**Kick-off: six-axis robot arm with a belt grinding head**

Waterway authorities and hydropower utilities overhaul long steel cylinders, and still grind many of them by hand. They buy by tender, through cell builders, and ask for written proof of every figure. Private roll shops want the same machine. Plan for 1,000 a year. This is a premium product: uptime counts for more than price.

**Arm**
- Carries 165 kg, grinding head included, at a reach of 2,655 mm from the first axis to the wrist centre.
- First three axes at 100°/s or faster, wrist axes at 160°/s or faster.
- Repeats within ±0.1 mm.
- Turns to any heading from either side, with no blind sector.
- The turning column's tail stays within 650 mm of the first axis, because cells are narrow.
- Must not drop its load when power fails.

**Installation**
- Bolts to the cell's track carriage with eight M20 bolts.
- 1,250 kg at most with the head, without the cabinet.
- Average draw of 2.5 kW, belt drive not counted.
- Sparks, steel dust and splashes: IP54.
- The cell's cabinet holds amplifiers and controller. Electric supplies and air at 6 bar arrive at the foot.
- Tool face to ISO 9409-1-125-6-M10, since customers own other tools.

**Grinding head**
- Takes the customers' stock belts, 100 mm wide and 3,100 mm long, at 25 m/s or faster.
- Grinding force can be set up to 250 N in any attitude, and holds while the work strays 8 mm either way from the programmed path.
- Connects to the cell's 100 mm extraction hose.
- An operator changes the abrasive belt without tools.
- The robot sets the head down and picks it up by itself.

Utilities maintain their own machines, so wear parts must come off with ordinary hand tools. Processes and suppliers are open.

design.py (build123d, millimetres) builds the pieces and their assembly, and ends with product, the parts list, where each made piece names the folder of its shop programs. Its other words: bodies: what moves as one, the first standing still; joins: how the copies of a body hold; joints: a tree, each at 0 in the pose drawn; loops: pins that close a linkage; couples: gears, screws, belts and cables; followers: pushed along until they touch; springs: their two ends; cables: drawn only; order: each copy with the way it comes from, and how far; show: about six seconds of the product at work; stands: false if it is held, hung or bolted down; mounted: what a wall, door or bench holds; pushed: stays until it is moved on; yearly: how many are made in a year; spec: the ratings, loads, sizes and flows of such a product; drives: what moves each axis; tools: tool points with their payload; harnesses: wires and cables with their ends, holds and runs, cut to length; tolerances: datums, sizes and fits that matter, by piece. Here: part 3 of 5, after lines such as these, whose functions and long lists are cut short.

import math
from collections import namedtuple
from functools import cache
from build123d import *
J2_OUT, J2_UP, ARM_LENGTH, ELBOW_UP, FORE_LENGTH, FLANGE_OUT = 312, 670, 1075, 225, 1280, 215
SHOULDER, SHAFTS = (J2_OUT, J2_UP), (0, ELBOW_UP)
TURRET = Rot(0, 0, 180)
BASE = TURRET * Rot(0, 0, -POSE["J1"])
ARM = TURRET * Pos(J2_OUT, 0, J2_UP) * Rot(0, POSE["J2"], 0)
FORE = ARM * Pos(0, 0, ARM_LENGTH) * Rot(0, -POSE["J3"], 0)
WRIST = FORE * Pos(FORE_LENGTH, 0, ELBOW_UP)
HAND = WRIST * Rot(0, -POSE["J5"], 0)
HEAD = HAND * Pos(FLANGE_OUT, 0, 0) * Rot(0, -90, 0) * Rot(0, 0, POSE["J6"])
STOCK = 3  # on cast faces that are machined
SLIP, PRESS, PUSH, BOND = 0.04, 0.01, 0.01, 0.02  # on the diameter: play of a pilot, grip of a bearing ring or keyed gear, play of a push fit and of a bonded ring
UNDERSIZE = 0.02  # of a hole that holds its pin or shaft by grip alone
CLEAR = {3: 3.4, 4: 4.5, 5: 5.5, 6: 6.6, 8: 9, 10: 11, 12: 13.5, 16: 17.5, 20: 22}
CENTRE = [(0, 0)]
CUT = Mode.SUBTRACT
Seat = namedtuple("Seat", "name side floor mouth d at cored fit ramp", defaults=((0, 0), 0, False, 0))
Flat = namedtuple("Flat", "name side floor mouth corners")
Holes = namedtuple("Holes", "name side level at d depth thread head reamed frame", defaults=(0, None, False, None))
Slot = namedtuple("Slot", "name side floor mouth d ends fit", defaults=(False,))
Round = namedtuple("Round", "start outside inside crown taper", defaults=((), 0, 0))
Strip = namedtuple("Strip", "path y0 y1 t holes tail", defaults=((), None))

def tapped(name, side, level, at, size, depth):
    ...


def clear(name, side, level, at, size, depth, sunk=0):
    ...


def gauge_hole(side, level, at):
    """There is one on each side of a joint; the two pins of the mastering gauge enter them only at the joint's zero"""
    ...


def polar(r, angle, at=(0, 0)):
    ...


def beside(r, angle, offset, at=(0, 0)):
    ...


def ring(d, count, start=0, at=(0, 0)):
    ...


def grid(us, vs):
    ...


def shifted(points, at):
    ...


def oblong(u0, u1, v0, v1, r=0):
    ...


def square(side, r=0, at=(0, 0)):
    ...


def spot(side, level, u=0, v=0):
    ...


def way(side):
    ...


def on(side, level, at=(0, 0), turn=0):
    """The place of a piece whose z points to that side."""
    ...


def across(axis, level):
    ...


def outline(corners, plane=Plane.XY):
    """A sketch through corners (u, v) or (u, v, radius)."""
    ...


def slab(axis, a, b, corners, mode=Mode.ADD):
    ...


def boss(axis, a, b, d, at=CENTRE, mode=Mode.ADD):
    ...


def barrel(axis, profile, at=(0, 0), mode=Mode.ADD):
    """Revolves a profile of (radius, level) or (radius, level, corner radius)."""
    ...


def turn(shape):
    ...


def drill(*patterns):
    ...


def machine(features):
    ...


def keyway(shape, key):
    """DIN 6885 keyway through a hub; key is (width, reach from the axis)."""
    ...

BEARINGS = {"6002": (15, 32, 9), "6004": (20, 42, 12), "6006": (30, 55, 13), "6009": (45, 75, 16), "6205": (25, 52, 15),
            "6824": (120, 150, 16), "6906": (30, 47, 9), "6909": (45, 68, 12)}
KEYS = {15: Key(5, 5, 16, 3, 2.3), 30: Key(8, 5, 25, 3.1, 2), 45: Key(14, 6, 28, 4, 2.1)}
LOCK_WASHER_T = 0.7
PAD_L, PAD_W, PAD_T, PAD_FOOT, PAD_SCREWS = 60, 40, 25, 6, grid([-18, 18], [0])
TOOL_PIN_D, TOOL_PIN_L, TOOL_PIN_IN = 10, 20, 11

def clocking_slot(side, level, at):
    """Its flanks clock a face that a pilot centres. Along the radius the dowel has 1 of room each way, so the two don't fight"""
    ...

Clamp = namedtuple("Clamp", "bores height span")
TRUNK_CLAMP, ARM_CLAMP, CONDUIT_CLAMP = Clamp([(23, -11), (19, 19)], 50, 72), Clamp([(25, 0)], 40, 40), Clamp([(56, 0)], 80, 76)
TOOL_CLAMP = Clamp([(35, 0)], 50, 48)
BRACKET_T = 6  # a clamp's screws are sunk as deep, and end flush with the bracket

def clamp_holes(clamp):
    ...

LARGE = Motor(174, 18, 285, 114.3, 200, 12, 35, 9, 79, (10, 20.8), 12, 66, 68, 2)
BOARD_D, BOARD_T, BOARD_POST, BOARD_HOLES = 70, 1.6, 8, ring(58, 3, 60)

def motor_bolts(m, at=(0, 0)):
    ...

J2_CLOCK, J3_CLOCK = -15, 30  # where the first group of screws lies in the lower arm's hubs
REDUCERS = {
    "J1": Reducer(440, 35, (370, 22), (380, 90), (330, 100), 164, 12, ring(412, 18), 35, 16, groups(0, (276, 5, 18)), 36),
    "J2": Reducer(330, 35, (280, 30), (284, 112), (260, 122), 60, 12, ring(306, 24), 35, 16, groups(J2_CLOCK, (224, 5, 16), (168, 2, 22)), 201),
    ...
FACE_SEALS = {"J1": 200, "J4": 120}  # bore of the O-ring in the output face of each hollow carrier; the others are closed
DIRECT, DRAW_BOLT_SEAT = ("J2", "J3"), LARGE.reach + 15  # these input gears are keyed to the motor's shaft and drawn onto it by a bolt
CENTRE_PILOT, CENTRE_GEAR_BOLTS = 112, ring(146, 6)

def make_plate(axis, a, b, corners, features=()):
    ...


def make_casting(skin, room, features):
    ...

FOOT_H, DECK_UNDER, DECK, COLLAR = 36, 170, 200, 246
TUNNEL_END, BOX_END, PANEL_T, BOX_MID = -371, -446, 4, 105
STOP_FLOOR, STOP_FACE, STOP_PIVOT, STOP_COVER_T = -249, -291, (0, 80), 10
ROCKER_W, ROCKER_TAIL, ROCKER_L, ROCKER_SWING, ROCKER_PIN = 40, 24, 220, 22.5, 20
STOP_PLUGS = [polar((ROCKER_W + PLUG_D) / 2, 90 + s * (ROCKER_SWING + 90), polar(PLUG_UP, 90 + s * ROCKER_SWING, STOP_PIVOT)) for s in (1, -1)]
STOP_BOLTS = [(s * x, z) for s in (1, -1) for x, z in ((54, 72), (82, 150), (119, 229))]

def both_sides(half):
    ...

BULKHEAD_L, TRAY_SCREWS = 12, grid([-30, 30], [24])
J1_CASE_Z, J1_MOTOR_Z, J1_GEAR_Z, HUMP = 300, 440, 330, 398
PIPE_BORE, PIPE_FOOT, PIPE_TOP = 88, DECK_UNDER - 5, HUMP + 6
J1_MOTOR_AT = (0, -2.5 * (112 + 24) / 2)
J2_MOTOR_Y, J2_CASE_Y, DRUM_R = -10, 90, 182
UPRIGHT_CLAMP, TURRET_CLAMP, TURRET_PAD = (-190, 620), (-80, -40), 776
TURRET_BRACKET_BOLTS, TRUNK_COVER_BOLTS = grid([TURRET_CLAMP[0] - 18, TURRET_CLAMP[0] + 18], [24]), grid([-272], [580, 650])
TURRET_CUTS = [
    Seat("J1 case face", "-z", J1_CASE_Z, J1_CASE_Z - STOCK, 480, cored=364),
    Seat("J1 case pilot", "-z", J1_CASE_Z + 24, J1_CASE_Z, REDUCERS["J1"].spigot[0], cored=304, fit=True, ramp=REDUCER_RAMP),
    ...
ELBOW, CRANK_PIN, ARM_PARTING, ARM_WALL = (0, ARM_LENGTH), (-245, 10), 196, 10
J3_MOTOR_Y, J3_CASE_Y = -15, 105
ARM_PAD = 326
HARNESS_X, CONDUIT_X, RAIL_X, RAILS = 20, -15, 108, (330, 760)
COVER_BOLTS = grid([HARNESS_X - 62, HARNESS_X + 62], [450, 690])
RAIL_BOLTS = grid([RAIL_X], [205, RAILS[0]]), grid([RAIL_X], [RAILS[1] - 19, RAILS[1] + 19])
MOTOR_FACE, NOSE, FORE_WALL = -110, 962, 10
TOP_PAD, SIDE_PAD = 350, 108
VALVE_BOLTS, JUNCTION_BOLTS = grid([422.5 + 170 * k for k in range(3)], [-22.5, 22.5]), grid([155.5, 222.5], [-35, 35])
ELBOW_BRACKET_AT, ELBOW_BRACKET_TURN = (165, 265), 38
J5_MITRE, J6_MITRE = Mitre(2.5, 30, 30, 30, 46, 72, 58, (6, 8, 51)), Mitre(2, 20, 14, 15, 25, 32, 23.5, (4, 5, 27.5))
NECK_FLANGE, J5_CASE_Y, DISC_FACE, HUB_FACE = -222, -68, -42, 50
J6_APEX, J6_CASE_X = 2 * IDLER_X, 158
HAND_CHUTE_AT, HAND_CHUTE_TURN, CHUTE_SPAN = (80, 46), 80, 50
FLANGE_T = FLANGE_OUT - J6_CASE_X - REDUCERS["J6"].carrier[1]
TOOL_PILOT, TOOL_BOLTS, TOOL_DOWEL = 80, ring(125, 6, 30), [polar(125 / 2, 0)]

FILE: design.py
TOOL_FLANGE_CUTS = [clear("carrier", "-z", 0, REDUCERS["J6"].out_bolts, 8, FLANGE_T, 9), tapped("tool", "-z", 0, TOOL_BOLTS, 10, FLANGE_T + 6),
                    Holes("dowel", "-z", 0, TOOL_DOWEL, TOOL_PIN_D, TOOL_PIN_IN + 1, reamed=True), gauge_hole("-x", -80, (0, 9))]


# ---------------------------------------------------------------- brackets and equipment on the arm
# The tray is screwed to the connector panel, so that the base's clamp is closed outside and slides in with it.
BASE_CLAMP = (-160, 46)
BASE_BRACKET = Strip([(BASE_CLAMP[0] + 16, BASE_CLAMP[1]), (BOX_END, BASE_CLAMP[1], 6), (BOX_END, 15)], -46, 46, BRACKET_T,
                     [(BOX_END, y, z, 6) for y, z in TRAY_SCREWS] + [(BASE_CLAMP[0], y, BASE_CLAMP[1], 6) for _, y in clamp_holes(TRUNK_CLAMP)])
TURRET_BRACKET = ("z", TURRET_PAD, TURRET_PAD + BRACKET_T, shifted(oblong(-30, 30, -46, 80, 6), TURRET_CLAMP), [
    clear("screws", "+z", TURRET_PAD + BRACKET_T, TURRET_BRACKET_BOLTS, 8, BRACKET_T),
    tapped("clamp", "+z", TURRET_PAD + BRACKET_T, shifted(clamp_holes(TRUNK_CLAMP), TURRET_CLAMP), 6, BRACKET_T + 2)])
UPRIGHT_SIDE = TURRET * on("-y", 5)
TRUNK_COVER = Strip([(-286, 0), (-254, 0, 3), (-254, 62, 3), (-150, 62)], 565, 710, 2, [(*p, 0, CLEAR[8]) for p in TRUNK_COVER_BOLTS])
# On the lower arm's bosses: z stands out from them, and y runs down the arm.
ARM_SIDE = ARM * on("+y", ARM_PAD)
RAIL_H = 46
CABLE_COVER = Strip([(HARNESS_X + x, *rest) for x, *rest in ((-78, 0), (-40, 0, 3), (-26, 42, 3), (26, 42, 3), (40, 0, 3), (78, 0))], -710, -430, 2,
                    [(x, -z, 0, CLEAR[8]) for x, z in COVER_BOLTS])


def rail(k):
    """A conduit bracket, drawn turned half round on the arm's side."""
    path = [(-RAIL_X - 14, 0), (-74, 0, 6), (-74, RAIL_H, 6), (52 - CONDUIT_X, RAIL_H)]
    holes = [(-x, z, 0, CLEAR[8]) for x, z in RAIL_BOLTS[k]] + [(v - CONDUIT_X, RAILS[k], RAIL_H, 6) for _, v in clamp_holes(CONDUIT_CLAMP)]
    spare = [] if k else [(-RAIL_X, z, 0, CLEAR[10]) for z in (245, 285)]
    return Strip(path, RAILS[k] + 32, RAILS[k] - 32, BRACKET_T, holes + spare, None if k else (28, 170))


ELBOW_SIDE = FORE * on("+y", SIDE_PAD, ELBOW_BRACKET_AT, 90 - ELBOW_BRACKET_TURN)

# The clamp stands out as far as the rim of the elbow hub, so that the loop over J3 runs clear of that rim
ELBOW_LEG, ELBOW_CLAMP_UP = 36, 200
ELBOW_BRACKET = Strip([(-18, 0), (ELBOW_LEG + BRACKET_T, 0, 6), (ELBOW_LEG + BRACKET_T, ELBOW_CLAMP_UP + 35)], -45, 45, BRACKET_T,
                      [(0, y, 0, CLEAR[8]) for y in (-20, 20)] + [(ELBOW_LEG + BRACKET_T, 0, ELBOW_CLAMP_UP + v, 6) for _, v in clamp_holes(ARM_CLAMP)])
POST_H, DECK_T = 36, 8
POST = Round(0, [(28, POST_H)], [(CLEAR[10], POST_H)])
JUNCTION_Z, VALVE_Z = TOP_PAD + POST_H + DECK_T, TOP_PAD + DECK_T
JUNCTION, JUNCTION_H, JUNCTION_FEET = oblong(-48, 264, -125, 125, 8), 112, grid([-28, 244], [-105, 105])
JUNCTION_LID_SCREWS = grid([-38, 254], [-115, 115])
JUNCTION_SOCKETS = [("-y", -125, (150, 45), "M23"), ("-y", -125, (215, 45), "M12 4"), ("+x", 264, (-85, 45), "M23"), ("+x", 264, (5, 45), "M12 4"), ("+x", 264, (-35, 45), "M12 4"),
                    ("+x", 264, (50, 45), "M12 4"), ("+x", 264, (95, 45), "M12 4")]
JUNCTION_TAPS = tapped("lid", "+z", JUNCTION_H - 2, JUNCTION_LID_SCREWS, 4, 12)
JUNCTION_PLATE = ("z", JUNCTION_Z - DECK_T, JUNCTION_Z, oblong(-68, 338, -135, 135, 6), [
    clear("posts", "+z", JUNCTION_Z, JUNCTION_BOLTS, 10, DECK_T), tapped("box", "+z", JUNCTION_Z, JUNCTION_FEET, 6, DECK_T + 2)])
# The regulators are ganged on one inlet. The two precision ones are proportional valves on the bus: with them the controller sets the grinding force, lifts the wheel, and vents both lines.
# The others each feed a valve island: the first shuts off and vents the head's air, the second works the changer's lock. The changer opens only with all three lines vented.
REGULATORS, ISLANDS = grid([475 + 45 * k for k in range(4)], [75]), [(680, 70), (680, -40)]
REGULATOR_FEET, ISLAND_FEET = grid([0], [-32, 32]), grid([0], [-40, 40])
# The wrist conduit hangs between two like brackets with a sloping leg, one on the valve plate and one on the hand.
CHUTE_AT, CHUTE_TURN, CHUTE_KNEE, CHUTE_SLOPE, CHUTE_CLAMP = (590, -98), -70, 43, 50, 61
CHUTE_SEAT = FORE * on("+z", VALVE_Z, CHUTE_AT, CHUTE_TURN)
CHUTE_X, CHUTE_Z = polar(CHUTE_CLAMP, -CHUTE_SLOPE, (CHUTE_KNEE, 0))
CHUTE = Strip([(-16, 0), (CHUTE_KNEE, 0, 6), polar(CHUTE_CLAMP + 20, -CHUTE_SLOPE, (CHUTE_KNEE, 0))], -50, 50, BRACKET_T,
              [(0, s * CHUTE_SPAN / 2, 0, CLEAR[8]) for s in (-1, 1)] + [(CHUTE_X, y, CHUTE_Z, 6) for _, y in clamp_holes(CONDUIT_CLAMP)])
VALVE_PLATE = ("z", TOP_PAD, VALVE_Z, oblong(350, 935, -120, 125, 6), [
    tapped("conduit bracket", "+z", VALVE_Z, ring(CHUTE_SPAN, 2, CHUTE_TURN + 90, CHUTE_AT), 8, DECK_T + 3),
    clear("forearm", "+z", VALVE_Z, VALVE_BOLTS, 10, DECK_T),
    tapped("valves", "+z", VALVE_Z, [q for p in REGULATORS for q in shifted(REGULATOR_FEET, p)] + [q for p in ISLANDS for q in shifted(ISLAND_FEET, p)], 6, DECK_T + 2)])
REGULATOR_H, REGULATOR_SOCKET = {"Precision regulator": 160, "Pressure regulator": 100}, (0, 32, 105)


def gauge_tap(piece):
    return tapped("gauge port", "+z", REGULATOR_H[piece], CENTRE, 10, 10)


def make_junction_box():
    with BuildPart() as box:
        slab("z", 0, JUNCTION_H - 2, JUNCTION)
        slab("z", 2, JUNCTION_H, oblong(-46, 262, -123, 123, 6), CUT)
        boss("z", JUNCTION_H - 20, JUNCTION_H - 2, 17, JUNCTION_LID_SCREWS)
        slab("z", 2, 50, oblong(40, 90, -90, 90))  # terminal rail
        boss("z", 0, 2, CLEAR[6], JUNCTION_FEET, CUT)
        boss("z", 0, 2, 20, JUNCTION_BOLTS, CUT)
        for side, level, at, plug in JUNCTION_SOCKETS:
            boss(side, level, level + 10 * sum(way(side)), 26 if plug == "M23" else 16, [at])
        drill(JUNCTION_TAPS)
    return box.part


def make_junction_lid():
    with BuildPart() as lid:
        slab("z", JUNCTION_H - 14, JUNCTION_H, oblong(-51, 267, -128, 128, 10))
        slab("z", JUNCTION_H - 14, JUNCTION_H - 2, oblong(-49, 265, -126, 126, 8), CUT)
        for x in (30, 185):
            slab("z", JUNCTION_H - 28, JUNCTION_H, oblong(x - 8, x + 8, 127, 134))
        boss("z", JUNCTION_H - 2, JUNCTION_H, CLEAR[4], JUNCTION_LID_SCREWS, CUT)
    return lid.part


def make_regulator(piece):
    top = REGULATOR_H[piece]
    with BuildPart() as body:
        slab("z", 0, 6, oblong(-16, 16, -40, 40, 4))
        slab("z", 6, 56, square(40, 5))
        barrel("z", [(0, 56), (19, 56), (19, top - 28, 5), (14, top - 21), (14, top), (0, top)])
        boss("x", -22.5, 22.5, 16, [(0, 34)])
        if piece == "Precision regulator":
            slab("z", 62, 128, square(40, 5))  # pilot valves and pressure sensor
            boss("y", 18, REGULATOR_SOCKET[1], 16, [REGULATOR_SOCKET[::2]])
        boss("z", 0, 6, CLEAR[6], REGULATOR_FEET, CUT)
        drill(gauge_tap(piece))
    return body.part


def make_air_gauge():
    with BuildPart() as gauge:
        boss("z", -8, 0, 10)
        slab("z", 0, 14, ring(18, 6))
        barrel("y", [(0, -16), (21, -16, 3), (21, 18, 3), (15, 18), (15, 15), (0, 15)], (0, 34))
    return gauge.part


def make_valve_island():
    with BuildPart() as island:
        slab("z", 0, 6, oblong(-36, 36, -47, 47, 3))
        slab("z", 6, 30, oblong(-36, 36, -32, 32, 2))
        for y in (-24, -8, 8, 24):
            slab("y", y - 7, y + 7, [(-33, 30), (33, 30), (33, 62, 2), (8, 62), (8, 84, 2), (-33, 84, 2)])
        boss("z", 0, 6, CLEAR[6], ISLAND_FEET, CUT)
    return island.part


# ---------------------------------------------------------------- belt head
# Its frame lies in the tool face: x toward the contact wheel, z toward the wrist.
ADAPTER_Z, CHANGER_Z, TOP_Z, FRAME_TOP = -22, -58, -140, -160
MASTER_BOLTS, TOOL_SIDE_BOLTS = ring(160, 6), ring(160, 6, 30)
# From the flange down to the frame, each joint has a pilot and a dowel, or two dowels.
MASTER_PILOT, TOOL_SIDE_PILOT, CHANGER_DOWEL, FRAME_DOWELS = 60, 90, [polar(80, 195)], grid([-110, 110], [90])
ADAPTER = Round(ADAPTER_Z - 5, [(MASTER_PILOT - SLIP, ADAPTER_Z), (190, 0), (TOOL_PILOT - SLIP, 6)])
ADAPTER_CUTS = [clear("flange", "-z", ADAPTER_Z, TOOL_BOLTS, 10, -ADAPTER_Z, 11), tapped("changer", "-z", ADAPTER_Z, MASTER_BOLTS, 10, 3 - ADAPTER_Z),
                clocking_slot("+z", 0, TOOL_DOWEL), clocking_slot("-z", ADAPTER_Z, CHANGER_DOWEL)]
TOOL_SIDE_TAPS = tapped("head", "-z", TOP_Z, TOOL_SIDE_BOLTS, 10, 20)
# Power, bus and three air lines pass through the changer's modules; two more hoses lock and release it, and its lock sensor is on the bus.
MODULE_END, MODULE_SIDE, MODULE_TOP, MASTER_PAD, MASTER_CLAMP = -170, 48, -24, 104, (40, -27)
MASTER_PORTS = dict(zip(("air", "force", "lift", "lock", "release"), [(-156, -16), (-156, 8), (-156, 32), (-134, 8), (-134, 32)]))
TOOL_PORTS, TOOL_PORT_Y = dict(zip(("air", "force", "lift"), grid([-45, -15, 25], [TOP_Z + 24]))), 108
MASTER_TAPS = tapped("clamp", "+y", MASTER_PAD, shifted(clamp_holes(TOOL_CLAMP), MASTER_CLAMP), 6, 13)
FRAME_IN, FRAME_OUT, DOOR_Y, GUARD_T = 80, 100, -100, 3
WHEEL_AT, WHEEL_D, IDLER_AT, IDLER_D, BELT_MOTOR_AT = (700, -500), 330, (-450, -245), 140, (-15, -402)
BELT_Y, BELT_T, SMALL_PULLEY, LARGE_PULLEY = (-80, 20), 1.5, 100, 160
# The drive is a corded V-ribbed belt, ISO 9982 profile PJ: twelve ribs carry about 6.5 kW at this speed, with 300 N in each strand.
# The motor slides in slots, a jack screw sets the tension, and the motor's four screws then clamp it.
# They have low hexagon heads, which the belt runs clear of and a spanner reaches from the side
RIBS, RIB_PITCH, RIB_ANGLE, RIB_H, RIB_GROOVE, RIB_ROOT, DRIVE_MID, DRIVE_T = 12, 2.34, 40, 1.7, 2.1, 0.4, 55.5, 2
RIB_PLACES = [DRIVE_MID + RIB_PITCH * (k - (RIBS - 1) / 2) for k in range(RIBS)]
MOTOR_SLIDE, MOTOR_FLANGE_R, WASHER_T, MOTOR_SCREW_L, JACK_L, JACK_Y = 8, 80, 1.6, 35, 40, FRAME_OUT + 11
JACK_X, JACK_SCREWS = (89, 103), grid([96], [-16, 16])
JACK_BLOCK = ("y", FRAME_OUT, FRAME_OUT + 20, oblong(*JACK_X, -25, 25, 2), [
    tapped("screws", "-y", FRAME_OUT, JACK_SCREWS, 6, 22), tapped("jack screw", "+x", JACK_X[1], [(JACK_Y, 0)], 8, 17)])
TOP_BOLTS = grid([-205, -150, 150, 205, 260], [90])
GUSSETS = (-175, 130, 235)
GUSSET_BOLTS, TIE_HOLES = grid(GUSSETS, [118]), grid([185, -15, -215], [128])
SPACERS = [(470, -335), (270, -220), (-262, -170), (-520, -335), (-200, -425), (130, -528)]
BELT_MOTOR_BOLTS, AXLE_BOLTS, HUB_BOLTS = ring(130, 4, 45), ring(68, 4, 45), ring(112, 4, 45)
HATCH_AT, HATCH_SCREWS = (172, -452), ring(98, 4, 45)
NOSE_BOLTS = [(372, -362), (372, -528), (490, -382), (490, -560), (651, -404), (651, -604)]
# The tension slide sits on a plate that rocks on two pins; a knob tilts it, and with it the idler, to track the belt.
# The belt's pull and a spring keep the plate on the knob's tip. Places are from the idler's axis
SLIDE_BOLTS, SLIDE_PORT = grid([85, 150], [-32, 32]), (118, 0)
TRACK_Y, TRACK_HALF, TRACK_HINGE, TRACK_KNOB, TRACK_SPRING, TRACK_TILT = (67, 77), 48, (25, 72), (185, 0), (-50, 0), 0.8
PIVOT_SCREWS = grid([TRACK_HINGE[0] - 14, TRACK_HINGE[0] + 14], [TRACK_HALF + 10])
RETURN_SPRING, RETURN_FREE, RETURN_FITTED = (16, 2, 3), 21, 15
# The wheel's axle stands on an air slide that runs square to the drive belt. The difference of the two precision regulators,
# 80 N a bar, is the grinding force, wherever in its stroke the work holds the wheel; the controller allows for the 14 kg on the slide as the head turns
FLOAT_STROKE, FLOAT_TOP, FLOAT_SIDE = 10, 124, 68
FLOAT_LEAN = math.degrees(math.atan2(BELT_MOTOR_AT[1] - WHEEL_AT[1], WHEEL_AT[0] - BELT_MOTOR_AT[0]))
FLOAT_BOLTS, FLOAT_PORTS = [*grid([-178, -92], [-54, 54]), (44, 0)], {"force": -126, "lift": -146}
# The hoods stay on the frame, on welded lugs, each with its screw LUG_REACH in from the hood.
HOOD_R, HOOD_CORNER, HOOD_HEEL, LUG_REACH, LUG_T = 186, (884, -326), (300, -255), 20, 8
DUCT_D, DUCT_AT, DUCT_Y, DUCT_GAP = 100, (-555, -268), -20, 0.5
DUCT_WAY = Vector(-168, 0, 20).normalized()
DUCT_ANGLE = math.degrees(math.atan2(DUCT_WAY.Z, DUCT_WAY.X))
# Two clamps on a steel stay hold the duct just clear of the hood, so the hose pulls on the frame alone. The stay's x runs along the duct, and its z is the head's y.
DUCT_CLAMP, DUCT_CLAMPS, STAY_BOLTS, STAY_ISLAND = Clamp([(DUCT_D - 0.08, 0)], 120, 120), (50, 168), grid([-78, -16], [-56, 56]), (112, -24)
STAY_Y = DUCT_Y + DUCT_CLAMP.height / 2
FRONT_HOOD = Strip([(HOOD_CORNER[0], -545), (*HOOD_CORNER, HOOD_R - GUARD_T), (*HOOD_HEEL, 6), (290.1, FRAME_TOP - 1)], DOOR_Y + 0.5, FRAME_IN, GUARD_T)
REAR_HOOD = Strip([(-230.5, -140.5), (-480, -132, 30 - GUARD_T), (-545, -184, 30 - GUARD_T), (-564.6, -348.6)], DOOR_Y + 0.5, FRAME_IN, GUARD_T, [(DUCT_AT[0], DUCT_Y, DUCT_AT[1], 76)])


def inside_of(hood, leg, run, y):
    """A place on a hood's inner face, so far along one of its legs; z points inward."""
    a, b = (spot("y", y, *p[:2]) for p in hood.path[leg:leg + 2])
    along = (b - a).normalized()
    inward = Vector(-along.Z, 0, along.X)
    return Plane(a + along * run + inward * hood.t, along, inward).location


HOOD_LUGS = {"Front hood": [inside_of(FRONT_HOOD, leg, run, FRAME_IN) for leg, run in ((0, 23), (1, 182), (1, 304), (1, 556))],
             "Rear hood": [inside_of(REAR_HOOD, leg, run, FRAME_IN) for leg, run in ((0, 56), (0, 197), (2, 48))]}
LUG_SCREWS = [tuple((seat * Pos(0, 0, LUG_REACH)).position)[::2] for seats in HOOD_LUGS.values() for seat in seats]
HOOD_LUG = ("y", -LUG_T, 0, [(-12, 0), (12, 0), (12, LUG_REACH + 8, 6), (-12, LUG_REACH + 8, 6)], [tapped("screw", "+y", 0, [(0, LUG_REACH)], 6, LUG_T + 2)])
STAY_SEAT = on("+y", 0, DUCT_AT, -DUCT_ANGLE)
DUCT_STAY = Strip([(-92, FRAME_OUT), (12, FRAME_OUT, 6), (12, STAY_Y, 6), (184, STAY_Y)], -72, 72, BRACKET_T, [
    *[(*p, FRAME_OUT, CLEAR[8]) for p in STAY_BOLTS], (*(STAY_SEAT.inverse() * Pos(spot("y", FRAME_OUT, *LUG_SCREWS[-1]))).position, 13),
    *[(x, y, STAY_Y, 6) for x in DUCT_CLAMPS for _, y in clamp_holes(DUCT_CLAMP)], *[(*p, STAY_Y, 6) for p in shifted([p[::-1] for p in ISLAND_FEET], STAY_ISLAND)]])
# A T-knob clamps a slotted tab of the door to the front hood, into a lug that lies flat under it.
CATCH_IN = 22
CATCH = inside_of(FRONT_HOOD, 1, 186, DOOR_Y + CATCH_IN)
FRONT_HOOD = FRONT_HOOD._replace(holes=[(*(CATCH * Pos(0, 0, -GUARD_T)).position, CLEAR[6])])
DOOR_TAB = ("z", -2 * GUARD_T, -GUARD_T, both_sides([(18, -CATCH_IN - GUARD_T), (18, 16, 4), (3.5, 16, 3), (3.5, -5, 3)]), [])
LIFTING_BOLTS, BUMPER_BOLTS, MANIFOLD_AT, MANIFOLD_BOLTS = grid([520], [-312, -340]), grid([794], [-510, -552]), (-122, -192), grid([-28, 28], [-14])
LIFTING_LUG = ("y", FRAME_OUT, FRAME_OUT + 12, oblong(498, 542, -354, -248, 8), [
    clear("screws", "+y", FRAME_OUT + 12, LIFTING_BOLTS, 8, 12), Holes("eye", "+y", FRAME_OUT + 12, [(520, -268)], 16, 13)])
NOSE_BUMPER = ("y", FRAME_OUT, FRAME_OUT + 20, oblong(779, 809, -567, -495, 3), [clear("screws", "+y", FRAME_OUT + 20, BUMPER_BOLTS, 6, 20)])
FRONT_ISLAND = (400, -305)
HEAD_EARTH = (175, -315)
FLAP_PIVOT, FLAP_PIN, RAM_PIVOT = (270, -545), (322, -512), (268, -338)
FRAME_EDGE = [(290, FRAME_TOP), (*HOOD_HEEL, 10), (*HOOD_CORNER, HOOD_R), FRONT_HOOD.path[0], (670, -622, 60), (270, -590, 100), (80, -542, 100),
              (-565, -352, 15), (-545, -184, 30), (-480, -132, 30), (*REAR_HOOD.path[0], 2), (REAR_HOOD.path[0][0], FRAME_TOP)]
TOP_PLATE = ("z", FRAME_TOP, TOP_Z, oblong(-230, 288, DOOR_Y, 135, 6), [
    clocking_slot("+z", TOP_Z, CHANGER_DOWEL),
    Seat("changer pilot", "+z", FRAME_TOP - 0.5, TOP_Z, TOOL_SIDE_PILOT, cored=84, fit=True),
    clear("changer", "-z", FRAME_TOP, TOOL_SIDE_BOLTS, 10, 20, 11), clear("cable ties", "-z", FRAME_TOP, TIE_HOLES, 6, 20), clear("frame", "-z", FRAME_TOP, TOP_BOLTS + GUSSET_BOLTS, 10, 20),
    Holes("frame dowels", "+z", TOP_Z, FRAME_DOWELS, 8, 22, reamed=True)])
HEAD_FRAME = ("y", FRAME_IN, FRAME_OUT, FRAME_EDGE, [
    *[Slot(name, "+y", floor, mouth, d, shifted(grid([-MOTOR_SLIDE, MOTOR_SLIDE], [0]), at)) for name, floor, mouth, d, places in (
        ("motor pilot", FRAME_OUT - 4, FRAME_OUT, 110.2, CENTRE), ("pulley opening", FRAME_IN - 0.5, FRAME_OUT - 4, 52, CENTRE),
        ("motor screw", FRAME_IN - 0.5, FRAME_OUT, CLEAR[8], BELT_MOTOR_BOLTS)) for at in shifted(places, BELT_MOTOR_AT)],
    Flat("pocket", "+y", FRAME_OUT - 4, FRAME_OUT, [(-350, -205, 14), (-450, -195, 14), (-460, -350, 14), (-350, -382, 14)]),
    Seat("axle opening", "+y", FRAME_IN, FRAME_OUT, 56, WHEEL_AT, 56),
    Seat("spring pocket", "-y", TRACK_Y[1] + RETURN_FITTED, FRAME_IN, RETURN_SPRING[0] + 1, *shifted([TRACK_SPRING], IDLER_AT)),
    Seat("hatch", "+y", FRAME_IN, FRAME_OUT, 76, HATCH_AT, 76),
    Seat("air port", "+y", FRAME_IN, FRAME_OUT, 24, *shifted([SLIDE_PORT], IDLER_AT), 24),
    clear("jack block", "+y", FRAME_OUT, shifted(JACK_SCREWS, BELT_MOTOR_AT), 6, 20),
    clear("spacers", "+y", FRAME_OUT, SPACERS, 8, 20, 9),
    clear("gussets", "+y", FRAME_OUT, grid(GUSSETS, [-215]), 8, 20),
    clear("hood lugs", "+y", FRAME_OUT, LUG_SCREWS, 6, 20),
    tapped("pivots, lug, stay, knob", "+y", FRAME_OUT, [FLAP_PIVOT, RAM_PIVOT] + LIFTING_BOLTS + [beside(x, DUCT_ANGLE, z, DUCT_AT) for x, z in STAY_BOLTS]
           + shifted([TRACK_KNOB], IDLER_AT), 8, 23),
    tapped("slides, bumper, manifold", "+y", FRAME_OUT, [beside(x, -FLOAT_LEAN, z, WHEEL_AT) for x, z in FLOAT_BOLTS] + BUMPER_BOLTS + shifted(MANIFOLD_BOLTS, MANIFOLD_AT)
           + shifted([(x, s * z) for x, z in PIVOT_SCREWS for s in (1, -1)], IDLER_AT), 6, 22),
    Holes("dowels", "+z", FRAME_TOP, FRAME_DOWELS, 8, 14, reamed=True),
    tapped("covers, valves, earth", "+y", FRAME_OUT, [HEAD_EARTH, *NOSE_BOLTS] + shifted(HATCH_SCREWS, HATCH_AT) + shifted([p[::-1] for p in ISLAND_FEET], FRONT_ISLAND), 6, 22),
    tapped("top plate", "+z", FRAME_TOP, TOP_BOLTS, 10, 24)])
GUSSET = ("x", -10, 10, [(FRAME_OUT, FRAME_TOP), (134, FRAME_TOP), (134, -200, 10), (118, -250, 5), (FRAME_OUT, -250)], [
    tapped("top plate", "+z", FRAME_TOP, [(0, GUSSET_BOLTS[0][1])], 10, 24), tapped("frame", "-y", FRAME_OUT, [(0, -215)], 8, 17)])
SPACER = Round(DOOR_Y, [(18, FRAME_IN)])
SPACER_CUTS = [tapped("frame", "+z", FRAME_IN, CENTRE, 8, 18), tapped("door", "-z", DOOR_Y, CENTRE, 8, 18)]
# The door comes off by its knobs for a belt change; the gate of the cell, whose switch stops the belt motor, is the interlock.
DOOR = ("y", DOOR_Y - GUARD_T, DOOR_Y, FRAME_EDGE, [clear("knobs", "-y", DOOR_Y - GUARD_T, SPACERS, 8, GUARD_T)])
# Pan and scoop are welded into one trough from the scoop's mouth to the rear hood.
DUST_PAN = Strip([(-565, -352), (80, -542, 100 - GUARD_T), (270, -590)], DOOR_Y, FRAME_IN - 0.5, GUARD_T)
SCOOP = Strip([(270.5, -590), (370, -598, 6), (420, -668)], DOOR_Y, FRAME_IN - 0.5, GUARD_T)
SCOOP_CHEEK = ("y", 0, GUARD_T, [(5, 0), (86, 0), (46, 55, 4)], [])
DUCT_RUN, DUCT_R, DUCT_BEND, DUCT_END = 185, 225, 50, 30
# The bearings' outer rings turn, and are 0.01 tight in steel cups. Only a cup's shank is shrunk into the aluminium; its head stands free and keeps its ground size.
# The inner rings slide on the axle: one bears on its shoulder, and a wave spring loads the other with 200 N, twice the wheel's weight
AXLE_D, CUP_D, CUP_HEAD, CUP_SHANK, CUP_L, BEARING_W = 25 - PUSH, 62, 22, 50, 42, BEARINGS["6205"][2]
WAVE_D, WAVE_T, WAVE_H, WAVE_FREE, WAVES = (25.6, 32), 0.5, 1.6, 2.6, 4
BEARING_CUP = Round(-CUP_L, [(CUP_SHANK + 0.07, -CUP_HEAD), (CUP_D, 0)], [(38, -BEARING_W - 2), (47, -BEARING_W), (52 - PRESS, 0)])
WHEEL_AXLE = Round(-78 - WAVE_H, [(AXLE_D, 72), (32 - SLIP, FLOAT_TOP), (88, FLOAT_TOP + 12)])
SLIDE_Y = 38
IDLER_AXLE = Round(-84 - WAVE_H, [(AXLE_D, 24), (32, 26), (88, SLIDE_Y)])
WHEEL_AXLE_CUTS = [clear("slide", "+z", FLOAT_TOP + 12, AXLE_BOLTS, 8, 12, 8), tapped("end", "-z", WHEEL_AXLE.start, CENTRE, 8, 20)]
IDLER_AXLE_CUTS = [clear("slide", "-z", 26, AXLE_BOLTS, 8, 12, 8), tapped("end", "-z", IDLER_AXLE.start, CENTRE, 8, 20)]
WHEEL_HUB = Round(-78, [(80 - SLIP, 20), (130, 38), (LARGE_PULLEY, 72)], [(CUP_D + 1, CUP_HEAD - 78), (CUP_SHANK, 72 - CUP_HEAD), (CUP_D + 1, 72)])
WHEEL_HUB_CUTS = [tapped("wheel", "-z", 20, HUB_BOLTS, 8, 18)]
IDLER_DRUM = Round(-84, [(IDLER_D, 24)], [(CUP_D + 1, CUP_HEAD - 84), (CUP_SHANK, 24 - CUP_HEAD), (CUP_D + 1, 24)], 0.5)
MOTOR_PULLEY, PULLEY_KEY = Round(39, [(SMALL_PULLEY, 72), (48, FRAME_OUT)], [(28, FRAME_OUT)]), (8, 17.3)  # for the IEC shaft end 28 x 60
HATCH = Round(0, [(116, 10), (70, 24), (36, 32)])
HATCH_CUTS = [clear("screws", "+z", 10, HATCH_SCREWS, 6, 10)]
BELT_MOTOR_TAPS, BELT_SHAFT_TAP = tapped("flange", "-z", 0, BELT_MOTOR_BOLTS, 8, 18), tapped("shaft end", "-z", -60, CENTRE, 10, 24)
SLIDE_TAPS, FLOAT_TAPS = tapped("axle", "-y", SLIDE_Y, AXLE_BOLTS, 8, 14), tapped("axle", "+y", FLOAT_TOP, AXLE_BOLTS, 8, 14)
TRACKING_PLATE = ("y", *TRACK_Y, oblong(-62, 196, -TRACK_HALF, TRACK_HALF, 6), [
    tapped("slide", "-y", TRACK_Y[0], SLIDE_BOLTS, 8, 13), Holes("air port", "-y", TRACK_Y[0], [SLIDE_PORT], 24, 11),
    *[Holes("pin", side, s * TRACK_HALF, [TRACK_HINGE], 6 - UNDERSIZE, 14, reamed=True) for s, side in ((1, "+z"), (-1, "-z"))]])
PIVOT_BLOCK = ("y", FRAME_IN - 15, FRAME_IN, oblong(TRACK_HINGE[0] - 22, TRACK_HINGE[0] + 22, TRACK_HALF + 0.2, TRACK_HALF + 20, 2), [
    clear("screws", "-y", FRAME_IN - 15, PIVOT_SCREWS, 6, 15), Holes("pin", "-z", TRACK_HALF + 0.2, [TRACK_HINGE], 6.05, 14, reamed=True)])
NOSE_H, NOSE_SPOT = 45, 1.5
NOSE_CUTS = [Flat("rim", "-y", FRAME_OUT, FRAME_OUT - STOCK, oblong(305, 820, -675, -295, 40)),
             Flat("hose notch", "-y", FRAME_OUT + 32, FRAME_OUT, oblong(556, 604, -392, -356, 11)),
             clear("screws", "+y", FRAME_OUT + NOSE_H, NOSE_BOLTS, 6, NOSE_H, NOSE_SPOT)]


def make_changer_master():
    with BuildPart() as half:
        turn(Round(CHANGER_Z, [(190, ADAPTER_Z)]))
        boss("z", ADAPTER_Z - 7, ADAPTER_Z, MASTER_PILOT, mode=CUT)
        turn(Round(CHANGER_Z - 36, [(76, CHANGER_Z + 1)]))  # the ball lock
        slab("z", CHANGER_Z, MODULE_TOP, oblong(MODULE_END, -88, -MODULE_SIDE, MODULE_SIDE, 4))
        slab("y", 70, MASTER_PAD, oblong(MASTER_CLAMP[0] - 14, MASTER_CLAMP[0] + 14, CHANGER_Z, ADAPTER_Z))
        slab("y", 93, MASTER_PAD, oblong(MASTER_CLAMP[0] - 14, MASTER_CLAMP[0] + 14, CHANGER_Z, 4))
        drill(clear("adapter", "-z", CHANGER_Z, MASTER_BOLTS, 10, 36, 14), Holes("dowel", "+z", ADAPTER_Z, CHANGER_DOWEL, TOOL_PIN_D, 14), MASTER_TAPS)
    return half.part


def make_changer_tool_side():
    with BuildPart() as half:
        turn(Round(TOP_Z - 5, [(TOOL_SIDE_PILOT - SLIP, TOP_Z), (206, CHANGER_Z)], [(76, CHANGER_Z)]))
        slab("z", TOP_Z + 14, CHANGER_Z, oblong(MODULE_END, -90, -MODULE_SIDE, MODULE_SIDE, 4))
        slab("z", TOP_Z + 4, TOP_Z + 34, oblong(90, 124, -30, 30, 4))
        boss("y", 60, TOOL_PORT_Y, 18, list(TOOL_PORTS.values()))
        drill(TOOL_SIDE_TAPS, Holes("dowel", "-z", TOP_Z, CHANGER_DOWEL, TOOL_PIN_D, 14))
    return half.part


def make_air_manifold():
    with BuildPart() as block:
        slab("y", FRAME_OUT, FRAME_OUT + 30, oblong(-38, 38, -22, 22, 2))
        boss("y", FRAME_OUT, FRAME_OUT + 30, CLEAR[6], MANIFOLD_BOLTS, CUT)
    return block.part


def float_table_section(play=0):
    rear, front = -78 - play, 33 + play
    return [(rear, 102 - 40 * play), (front, 102 - 40 * play), (front, 108), (front + 4, 112), (front, 116), (front, FLOAT_TOP), (rear, FLOAT_TOP), (rear, 116), (rear - 4, 112), (rear, 108)]


def make_float_body():
    with BuildPart() as body:
        slab("y", FRAME_OUT, FLOAT_TOP - 1, [(-190, -FLOAT_SIDE, 4), (52, -FLOAT_SIDE, 40), (52, FLOAT_SIDE, 40), (-190, FLOAT_SIDE, 4)])
        slab("y", FRAME_OUT, FRAME_OUT + 37, oblong(-162, -110, -FLOAT_SIDE, FLOAT_SIDE))
        slab("z", -40 - FLOAT_STROKE, 40 + FLOAT_STROKE, float_table_section(0.05), CUT)
        drill(clear("frame", "+y", FLOAT_TOP - 1, FLOAT_BOLTS, 6, 23, 7))
    return body.part


def make_float_table():
    return make_plate("z", -40, 40, float_table_section(), [Seat("axle", "+y", FRAME_OUT, FLOAT_TOP, 32, fit=True), FLOAT_TAPS])


def nose_edge(inset):
    return [(350 + inset, -341 - inset, 16 - inset), (772 - inset, -400 - inset, 112 - inset), (772 - inset, -655 + inset, 108 - inset), (350 + inset, -545 + inset, 16 - inset)]


def nose_skin():
    with BuildPart() as skin:
        loft([outline(nose_edge(inset), across("y", FRAME_OUT + y)) for inset, y in ((0, -STOCK), (2, NOSE_H - 6), (7, NOSE_H))], ruled=True)
    return skin.part


def nose_room():
    with BuildPart() as room:
        loft([outline(nose_edge(inset), across("y", FRAME_OUT + y)) for inset, y in ((6, -STOCK), (9, NOSE_H - 6))], ruled=True)
        for p in NOSE_BOLTS:
            barrel("y", [(0, FRAME_OUT - STOCK), (7, FRAME_OUT - STOCK), (8.5, FRAME_OUT + NOSE_H), (0, FRAME_OUT + NOSE_H)], p, CUT)
    return room.part


def make_nose_cover():
    return make_casting(nose_skin(), nose_room(), NOSE_CUTS)


def make_belt_motor():
    """IEC 112M with a B14 flange; the body runs from the flange toward +z."""
    with BuildPart() as motor:
        barrel("z", [(20.05, 1), (30, 1), (30, -3.5), (55 - SLIP / 2, -3.5), (55 - SLIP / 2, 0), (MOTOR_FLANGE_R, 0), (MOTOR_FLANGE_R, 22), (104, 40, 8), (104, 235), (123, 235), (123, 335, 40), (92, 378), (88, 378), (88, 372), (20.05, 372)])
        fin = Solid.extrude(outline([(100, 40), (122, 58), (122, 235), (100, 235)], across("y", -2)), (0, 4, 0))
        with PolarLocations(0, 30):
            add(fin)
        slab("y", 98, 165, oblong(-55, 55, 70, 180, 8))
        boss("x", 55, 65, 26, [(132, 125)])
        boss("z", 50, 240, 120, mode=CUT)
        drill(BELT_MOTOR_TAPS)
    return motor.part


def make_belt_rotor():
    with BuildPart() as rotor:
        turn(Round(-60, [(28, 0), (40, 50.05), (118, 239.95), (40, 360)]))
        slab("x", 0, PULLEY_KEY[1] - 0.3, oblong(-4, 4, -55, -5, 4))
        drill(BELT_SHAFT_TAP)
    return rotor.part


def make_fan_grille():
    with BuildPart() as grille:
        boss("z", 372, 379, 176)
        boss("z", 372, 379, 14, ring(60, 10) + ring(100, 16) + ring(140, 22), CUT)
    return grille.part


def make_contact_wheel():
    y0, y1 = BELT_Y
    with BuildPart() as wheel:
        barrel("z", [(40, y1), (WHEEL_D / 2, y1, 1), (WHEEL_D / 2, y0, 1), (135, y0), (130, y1 - 14, 10), (40, y1 - 14)])
        boss("z", y0, y1, CLEAR[8], HUB_BOLTS, CUT)
    return wheel.part


def belt_loop(a, ra, b, rb, y):
    span = Vector(*b) - Vector(*a)
    lead, wrap = math.degrees(math.atan2(span.Y, span.X)), math.degrees(math.acos((ra - rb) / span.length))
    with BuildSketch(across("y", y)) as loop:
        with BuildLine():
            first = ThreePointArc(*[polar(ra, lead + t, a) for t in (wrap, 180, -wrap)])
            second = ThreePointArc(*[polar(rb, lead + t, b) for t in (-wrap, 0, wrap)])
            Line(first @ 1, second @ 0)
            Line(second @ 1, first @ 0)
        make_face()
    return loop.sketch


def make_belt(a, da, b, db, edges, t):
    with BuildPart() as belt:
        for extra, mode in ((t, Mode.ADD), (0, CUT)):
            extrude(belt_loop(a, da / 2 + extra, b, db / 2 + extra, edges[0]), edges[1] - edges[0], dir=way("+y"), mode=mode)
    return belt.part


def rib(r, z, depth):
    """A rib, or the groove for it, as (radius, z) below a pulley's rim."""
    return [(r - deep, z + s * (RIB_ROOT / 2 + (RIB_GROOVE - deep) * math.tan(math.radians(RIB_ANGLE / 2)))) for deep, s in ((0, -1), (depth, -1), (depth, 1), (0, 1))]


def make_drive_belt():
    r, near, far = LARGE_PULLEY / 2, *(DRIVE_MID + s * RIBS * RIB_PITCH / 2 for s in (-1, 1))
    section = [(r + DRIVE_T, near), (r, near), *[p for z in RIB_PLACES for p in rib(r, z, RIB_H)], (r, far), (r + DRIVE_T, far)]
    path = belt_loop(WHEEL_AT, r, BELT_MOTOR_AT, SMALL_PULLEY / 2, 0).wire()
    centre = spot("y", 0, *WHEEL_AT)
    arc = max(path.edges().filter_by(GeomType.CIRCLE), key=lambda e: e.radius)
    out = (arc @ 0 - centre).normalized()
    with BuildPart() as belt:
        sweep(outline(section, Plane(centre, out, out.cross(way("+y")))), path)
    return belt.part


def make_motor_pulley():
    with BuildPart() as pulley:
        turn(MOTOR_PULLEY)
        for z in RIB_PLACES:
            barrel("z", rib(SMALL_PULLEY / 2, z, RIB_GROOVE), mode=CUT)
        keyway(MOTOR_PULLEY, PULLEY_KEY)
    return pulley.part


def make_wheel_hub():
    with BuildPart() as hub:
        turn(WHEEL_HUB)
        for z in RIB_PLACES:
            barrel("z", rib(LARGE_PULLEY / 2, z, RIB_GROOVE), mode=CUT)
        machine(WHEEL_HUB_CUTS)
    return hub.part


def make_wave_spring():
    def wave(d):
        rise = (WAVE_H - WAVE_T) / 2
        return Edge.make_spline([(*polar(d / 2, a), rise + rise * math.cos(math.radians(WAVES * a))) for a in range(0, 360, 5)], periodic=True)

    with BuildPart() as spring:
        extrude(Face.make_surface_from_curves(*map(wave, WAVE_D)), WAVE_T, dir=(0, 0, 1))
    return spring.part


def make_hex_screw(length):
    with BuildPart() as screw:
        turn(Round(-length, [(8, 1)]))
        slab("z", 0, 5.3, ring(13 / math.cos(math.pi / 6), 6))
    return screw.part


TENSION_STROKE = (-10, 15)  # out to take up a long belt, in to change it


def make_slide_body():
    with BuildPart() as body:
        slab("y", 54, TRACK_Y[0], oblong(-70, 165, -45, 45, 3))
        slab("y", 29, TRACK_Y[0], oblong(72, 165, -21, 21, 3))
        slab("x", TENSION_STROKE[0] - 45, TENSION_STROKE[1] + 45, [(54, -14.05), (62, -19.05), (62, 19.05), (54, 14.05)], CUT)
        drill(clear("plate", "-y", 54, SLIDE_BOLTS, 8, 13, 3))
    return body.part


def make_slide_table():
    with BuildPart() as table:
        slab("x", -45, 45, [(SLIDE_Y, -45), (53.95, -45), (53.95, -13.95), (61.95, -18.95), (61.95, 18.95), (53.95, 13.95), (53.95, 45), (SLIDE_Y, 45)])
        drill(SLIDE_TAPS)
    return table.part


def make_hose_cuff():
    with BuildPart() as cuff:
        turn(Round(-26, [(DUCT_D + 8, -19), (DUCT_D + 10, -7), (DUCT_D + 8, 0)], [(DUCT_D, 0)]))
        boss("x", -12, 12, 10, [(DUCT_D / 2 + 8, -13)])
    return cuff.part


def make_duct():
    with BuildPart() as duct:
        with BuildLine(Plane.XZ):
            run = Line((0, 0), (0, DUCT_RUN))
            bend = JernArc(run @ 1, run % 1, DUCT_R, -DUCT_BEND)
            Line(bend @ 1, bend @ 1 + (bend % 1) * DUCT_END)
        with BuildSketch():
            Circle(DUCT_D / 2)
            Circle(DUCT_D / 2 - GUARD_T, mode=CUT)
        sweep()
    return duct.part


# The spark flap swings on a post and is set by a small air cylinder. Its frame lies on the post.
FLAP_Y, LEVER_Y, RAM_Y = (108, 250), 112, 133
FLAP_POST = Round(FRAME_OUT, [(26, LEVER_Y - 0.5), (15.8, LEVER_Y + 8.5)], [(CLEAR[8], LEVER_Y + 8.5)])
RAM_POST = Round(FRAME_OUT, [(22, RAM_Y - 6.2), (15.8, RAM_Y + 6.2)], [(CLEAR[8], RAM_Y + 6.2)])
LEVER_POST = Round(LEVER_Y + 8, [(22, RAM_Y - 6.2), (15.8, RAM_Y + 6.2)], [(CLEAR[8], RAM_Y + 6.2)])
FLAP_TIP, FLAP_HEEL = (145, -622), (235, -562)
FLAP_LEVER = ("y", LEVER_Y, LEVER_Y + 8, [FLAP_TIP, FLAP_HEEL, (284, -570, 16), (342, -518, 12), (326, -492, 12), (240, -525, 20), (137, -610, 4)],
              [Holes("post", "+y", LEVER_Y + 8, [FLAP_PIVOT], 16, 10, reamed=True), tapped("pin", "+y", LEVER_Y + 8, [FLAP_PIN], 8, 11)])
FLAP = Strip([FLAP_HEEL, (136, -628, 4), (108, -620)], *FLAP_Y, 3)
FLAP_LIP = ("y", -FLAP.t, 0, [(0, -FLAP.t), (112, -FLAP.t), (112, -21, 4), (0, -21, 4)], [])
RAM_SPAN = spot("y", 0, *FLAP_PIN) - spot("y", 0, *RAM_PIVOT)
RAM = HEAD * Pos(spot("y", RAM_Y, *RAM_PIVOT)) * Rot(0, -math.degrees(math.atan2(RAM_SPAN.Z, RAM_SPAN.X)), 0)
RAM_STROKE = 25


def make_ram_barrel():
    with BuildPart() as cylinder:
        barrel("x", [(0, 20), (19, 20, 2), (19, 135, 2), (12, 135), (12, 145), (6.03, 145), (6.03, 80 + RAM_STROKE), (16, 80 + RAM_STROKE), (16, 60), (0, 60)])
        slab("y", -6, 6, [(-14, -14, 13), (22, -14), (22, 14), (-14, 14, 13)])
        boss("y", -6, 6, 16, mode=CUT)
    return cylinder.part


def make_ram_rod():
    with BuildPart() as rod:
        boss("x", 60, 80, 31.94)
        boss("x", 80, RAM_SPAN.length - 10, 11.98)
        boss("y", -6, 6, 28, [(RAM_SPAN.length, 0)])
        boss("y", -6, 6, 16, [(RAM_SPAN.length, 0)], CUT)
    return rod.part


# ---------------------------------------------------------------- places, joins and order of assembly
PLACES, BODIES, JOINS, STEPS = {}, {"base": []}, [], [[]]


def point(frame, x=0, y=0, z=0):
    return [round(c, 3) for c in (frame * Pos(x, y, z)).position]


def toward(frame, side):
    return [round(c, 6) for c in (frame * Pos(way(side) if isinstance(side, str) else Vector(side).normalized())).position - frame.position]


def place(piece, body, where, into=None, how="press"):
    PLACES.setdefault(piece, []).append(where)
    name = f"{piece}-{len(PLACES[piece])}"
    BODIES.setdefault(body, []).append(name)
    if into:
        JOINS.append([name, into, how])
    return name


def put(names, frame=None, side=None, travel=60, **words):
    STEPS[-1].append({"put": names, **({"from": toward(frame, side), "travel": travel} if side else {}), **words})


def fit(piece, body, where, side=None, travel=60, into=None, how="press", **words):
    """Places one copy, which comes from that side of its own frame."""
    name = place(piece, body, where, into, how)
    put([name], where, side, travel, **words)
    return name


def way_in(frame, *moves):
    return [[round(Vector(move).length * c, 3) for c in toward(frame, move)] for move in moves]


class Bench:
    """What is fitted within is built aside, and then comes in as one."""

    def __init__(self, name, frame=None, side=None, travel=200):
        self.name, self.move = name, (frame, side, travel)

    def __enter__(self):
        STEPS.append([])

    def __exit__(self, *error):
        steps = STEPS.pop()
        STEPS[-1].append({"group": self.name, "steps": steps})
        put(["@" + self.name], *self.move)


def bolt(size, length, body, frame, side, level, at, aside=None):
    """Screws under an overhang are brought in from aside."""
    lock = "thread lock" if size > 4 else "nylon patch"  # the small screws lie on plastics, which the liquid would crack
    screws = [place(f"Screw M{size}x{length}, {lock}", body, frame * on(side, level, p)) for p in at]
    put(screws, path=way_in(frame, tuple(way(side) * (length + 8)), aside)) if aside else put(screws, frame, side, length + 5)

def end_washer(piece, size, length, body, where, thick):
    fit(piece, body, where, "+z")
    bolt(size, length, body, where, "+z", thick, CENTRE)


def bearing(number, where, side, inner, outer, travel=60):
    """inner and outer: the body of each ring, the copy that it is tight on, if it is, and how, if not by a press fit."""
    put([place(f"Bearing {number} {name}", body, where, *seat) for name, (body, *seat) in (("inner ring", inner), ("outer ring", outer))], where, side, travel)


def key(shaft, body, frame, s, k, **words):
    fit(f"Key {KEYS[s.d].w}x{KEYS[s.d].h}", body, frame * Pos(s.d / 2, 0, s.keys[k]), None if words else "+x", 10, shaft, **words)


def circlip(body, frame, s, k, side, travel=40):
    fit(f"Circlip {s.d}", body, frame * Pos(0, 0, s.clips[k]), side, travel)


def dowels(piece, body, frame, side, level, at, into):
    """Pins that stand on that level, and are driven in from that side."""
    put([place(piece, body, frame * on(side, level, p), into) for p in at], frame, side, 45)


def tool_dowel(side, face, at, into):
    dowels("Tool dowel", "flange", HEAD, side, face - way(side).Z * TOOL_PIN_IN, at, into)


def mitre(axis, body, where, shaft):
    g = J5_MITRE if axis == "J5" else J6_MITRE
    (size, length, z), k = g.screw, KEYS[g.bore]
    fit(f"{axis} mitre shim", body, where * Pos(0, 0, g.back), "-z", 40)
    fit(f"Key {k.w}x{k.h}", body, where * Pos(g.bore / 2, 0, g.key), into=shaft, path=way_in(where, (4.5, 0, 0), (0, 0, -35)))
    fit(f"{axis} mitre gear", body, where, "-z", 40)
    fit(f"Set screw M{size}x{length}, thread lock", body, where * on("+y", g.bore / 2 + length, (0, z)), "+z", 12)


MOTORS = {}  # axis: size, body, place, frame's copy, board's copy


def motor(axis, m, body, where, phase=0):
    size, rotor = "Large" if m is LARGE else "Small", f"{axis} rotor"
    names = [place(f"{size} motor {part}", body, where) for part in ("frame", "stator", "brake")]
    put(names + [place(f"{size} motor rotor", rotor, where * Rot(0, 0, phase))])
    fit(f"{size} motor O-ring", body, where * Pos(0, 0, 3.15), in_place="opened")
    board = fit("Encoder board", body, where * on("-z", -m.length - BOARD_POST), "+z")
    bolt(3, 8, body, where, "-z", -m.length - BOARD_POST - BOARD_T, BOARD_HOLES)
    MOTORS[axis] = m, body, where, names[0], board
    if axis in DIRECT:
        fit(f"{axis} reducer input gear", rotor, SEATS[axis], "+z", 90)
        return bolt(12, 35, rotor, where, "+z", DRAW_BOLT_SEAT, CENTRE)
    fit(f"{axis} pinion", rotor, where * Rot(0, 0, phase), "+z", 90)
    length, thick = (30, 6) if m is LARGE else (20, 3)
    end_washer(f"{size} end washer", m.end_screw, length, rotor, where * Pos(0, 0, m.reach + 2), thick)


def mount_motor(axis, m, body, where, phase=0):
    with Bench(f"{axis} motor", where, "-z", 130):
        motor(axis, m, body, where, phase)
    bolt(m.screw, 35 if m is LARGE else 25, body, where, "-z", -m.flange, motor_bolts(m))


def bolt_case(axis, length, body):
    r = REDUCERS[axis]
    bolt(r.case_screw, length, body, SEATS[axis], "+z", r.grip, r.case_bolts)


HOLDS, EARTHS, OPEN_CLAMPS = {}, {}, []


def earth_screw(body, where):
    """A ring terminal, whose wire leaves along x, lies between its head and a toothed washer that bites through the paint."""
    EARTHS[body] = fit("Earth lock washer", body, where, "+z", 10), where
    bolt(6, 12, body, where, "+z", LOCK_WASHER_T + 1, CENTRE)


def close_grease_ways(body, frame, cuts):
    """Nipples and plugs go in with thread sealant."""
    for f in cuts:
        if "grease inlet" in f.name:
            fit("Grease nipple", body, frame * on(f.side, f.level, f.at[0]), "+z", 20)
        elif isinstance(f, Holes) and ("grease outlet" in f.name or "plug" in f.name):
            put([place("Grease plug", body, frame * on(f.side, f.level, p) * Pos(0, 0, -0.5)) for p in f.at], frame, f.side, 20)


def clamp(hold, piece, size, body, where, longer=0, aside=None):
    """Sets a clamp's lower half; a second bore holds the head's supplies."""
    name = place(f"{piece} half", body, where * on("-z", size.height / 2, turn=180))
    put([name], where, "+z", 20)
    OPEN_CLAMPS.append((piece, size, body, where, longer, aside))
    for (_, y), suffix in zip(size.bores, ("", " tool")):
        HOLDS[hold + suffix] = {"by": name, "at": point(where, 0, y, size.height / 2), "along": toward(where, "+x")}


def close_clamp(piece, size, body, where, longer, aside):
    fit(f"{piece} half", body, where * Pos(0, 0, size.height / 2), "+z", 20)
    bolt(6, size.height + longer, body, where, "+z", size.height - BRACKET_T, clamp_holes(size), aside)


def close_clamps():
    while OPEN_CLAMPS:
        close_clamp(*OPEN_CLAMPS.pop(0))


def stop_pad(body, where):
    fit("Stop pad", body, where, "+z", 20)
    bolt(6, 16, body, where, "+z", PAD_FOOT, PAD_SCREWS)


def bolt_strip(strip, length, body, where):
    bolt(8, length, body, where, "+z", strip.t, [h[:2] for h in strip.holes if h[3] == CLEAR[8]])


SEATS = {"J1": TURRET * on("-z", J1_CASE_Z), "J2": TURRET * on("+y", J2_CASE_Y, SHOULDER), "J3": FORE * on("+y", J3_CASE_Y),
         "J4": FORE * on("+x", NOSE, SHAFTS), "J5": WRIST * on("-y", J5_CASE_Y), "J6": HAND * on("+x", J6_CASE_X)}
OUTPUTS = {"J1": BASE * on("-z", J1_CASE_Z), "J2": ARM * on("+y", J2_CASE_Y, turn=-2 * J2_CLOCK), "J3": ARM * on("+y", J3_CASE_Y, ELBOW, -2 * J3_CLOCK),
           "J4": SEATS["J4"], "J5": HAND * on("-y", J5_CASE_Y), "J6": HEAD * on("-z", FLANGE_OUT - J6_CASE_X)}


def reducer(axis, case, carrier, gear=None):
    parts = [("case", case, SEATS[axis]), ("carrier", carrier, OUTPUTS[axis]), ("input gear", gear, SEATS[axis])]
    put([place(f"{axis} reducer {part}", body, where) for part, body, where in parts if body])
    fit(f"{axis} reducer O-ring", case, SEATS[axis] * Pos(0, 0, -5), in_place="opened")  # O-rings are stretched over their pilots
    if axis in FACE_SEALS:
        fit(f"{axis} carrier O-ring", carrier, OUTPUTS[axis] * Pos(0, 0, REDUCERS[axis].carrier[1] - 1.2), "+z", 20)


ROCKER_SEAT = BASE * Pos(spot("y", (STOP_FLOOR + STOP_FACE) / 2, *STOP_PIVOT)) * Rot(0, ROCKER_SWING, 0)


def assemble_j1():
    with Bench("base and turret"):
        fit("Turret", "turret", TURRET)
        fit("Pipe seal", "turret", TURRET * on("-z", 392.5), "+z", 110, "Turret-1")
        with Bench("J1 reducer", TURRET, "-z", 130):
            reducer("J1", "turret", "base", "J1 gear")
            fit("J1 centre gear", "J1 gear", TURRET * Pos(0, 0, J1_GEAR_Z), "+z")
            bolt(8, 30, "J1 gear", TURRET, "+z", J1_GEAR_Z + 16, CENTRE_GEAR_BOLTS)
            bearing("6824", TURRET * Pos(0, 0, 362), "+z", ("J1 gear", "J1 centre gear-1"), ("turret", None))
        bolt_case("J1", 55, "turret")
        fit("Base", "base", BASE, "-z", 120)
        bolt(16, 60, "base", BASE, "-z", DECK_UNDER, REDUCERS["J1"].out_bolts)
        pipe = fit("Cable pipe", "base", BASE, "-z", 420, "Base-1")
        fit("Pipe bush", "base", BASE * Pos(0, 0, PIPE_FOOT), "-z", 30, pipe)
        fit("Cable boot", "base", BASE * Pos(0, 0, PIPE_TOP), "+z", 30, pipe)
    dowels("Rocker pin", "base", BASE, "-y", STOP_FLOOR + 18, [STOP_PIVOT], "Base-1")
    put([place("Stop plug", "base", BASE * on("-y", STOP_FLOOR, p)) for p in STOP_PLUGS], BASE, "-y")
    fit("J1 stop rocker", "J1 stop", ROCKER_SEAT, "-y")
    fit("J1 stop cover", "base", BASE, "-y")
    bolt(12, 30, "base", BASE, "-y", STOP_FACE - STOP_COVER_T, STOP_BOLTS)
    close_grease_ways("turret", TURRET, TURRET_CUTS)
    mount_motor("J1", LARGE, "turret", TURRET * on("-z", J1_MOTOR_Z, J1_MOTOR_AT, 180), 180 / 24)
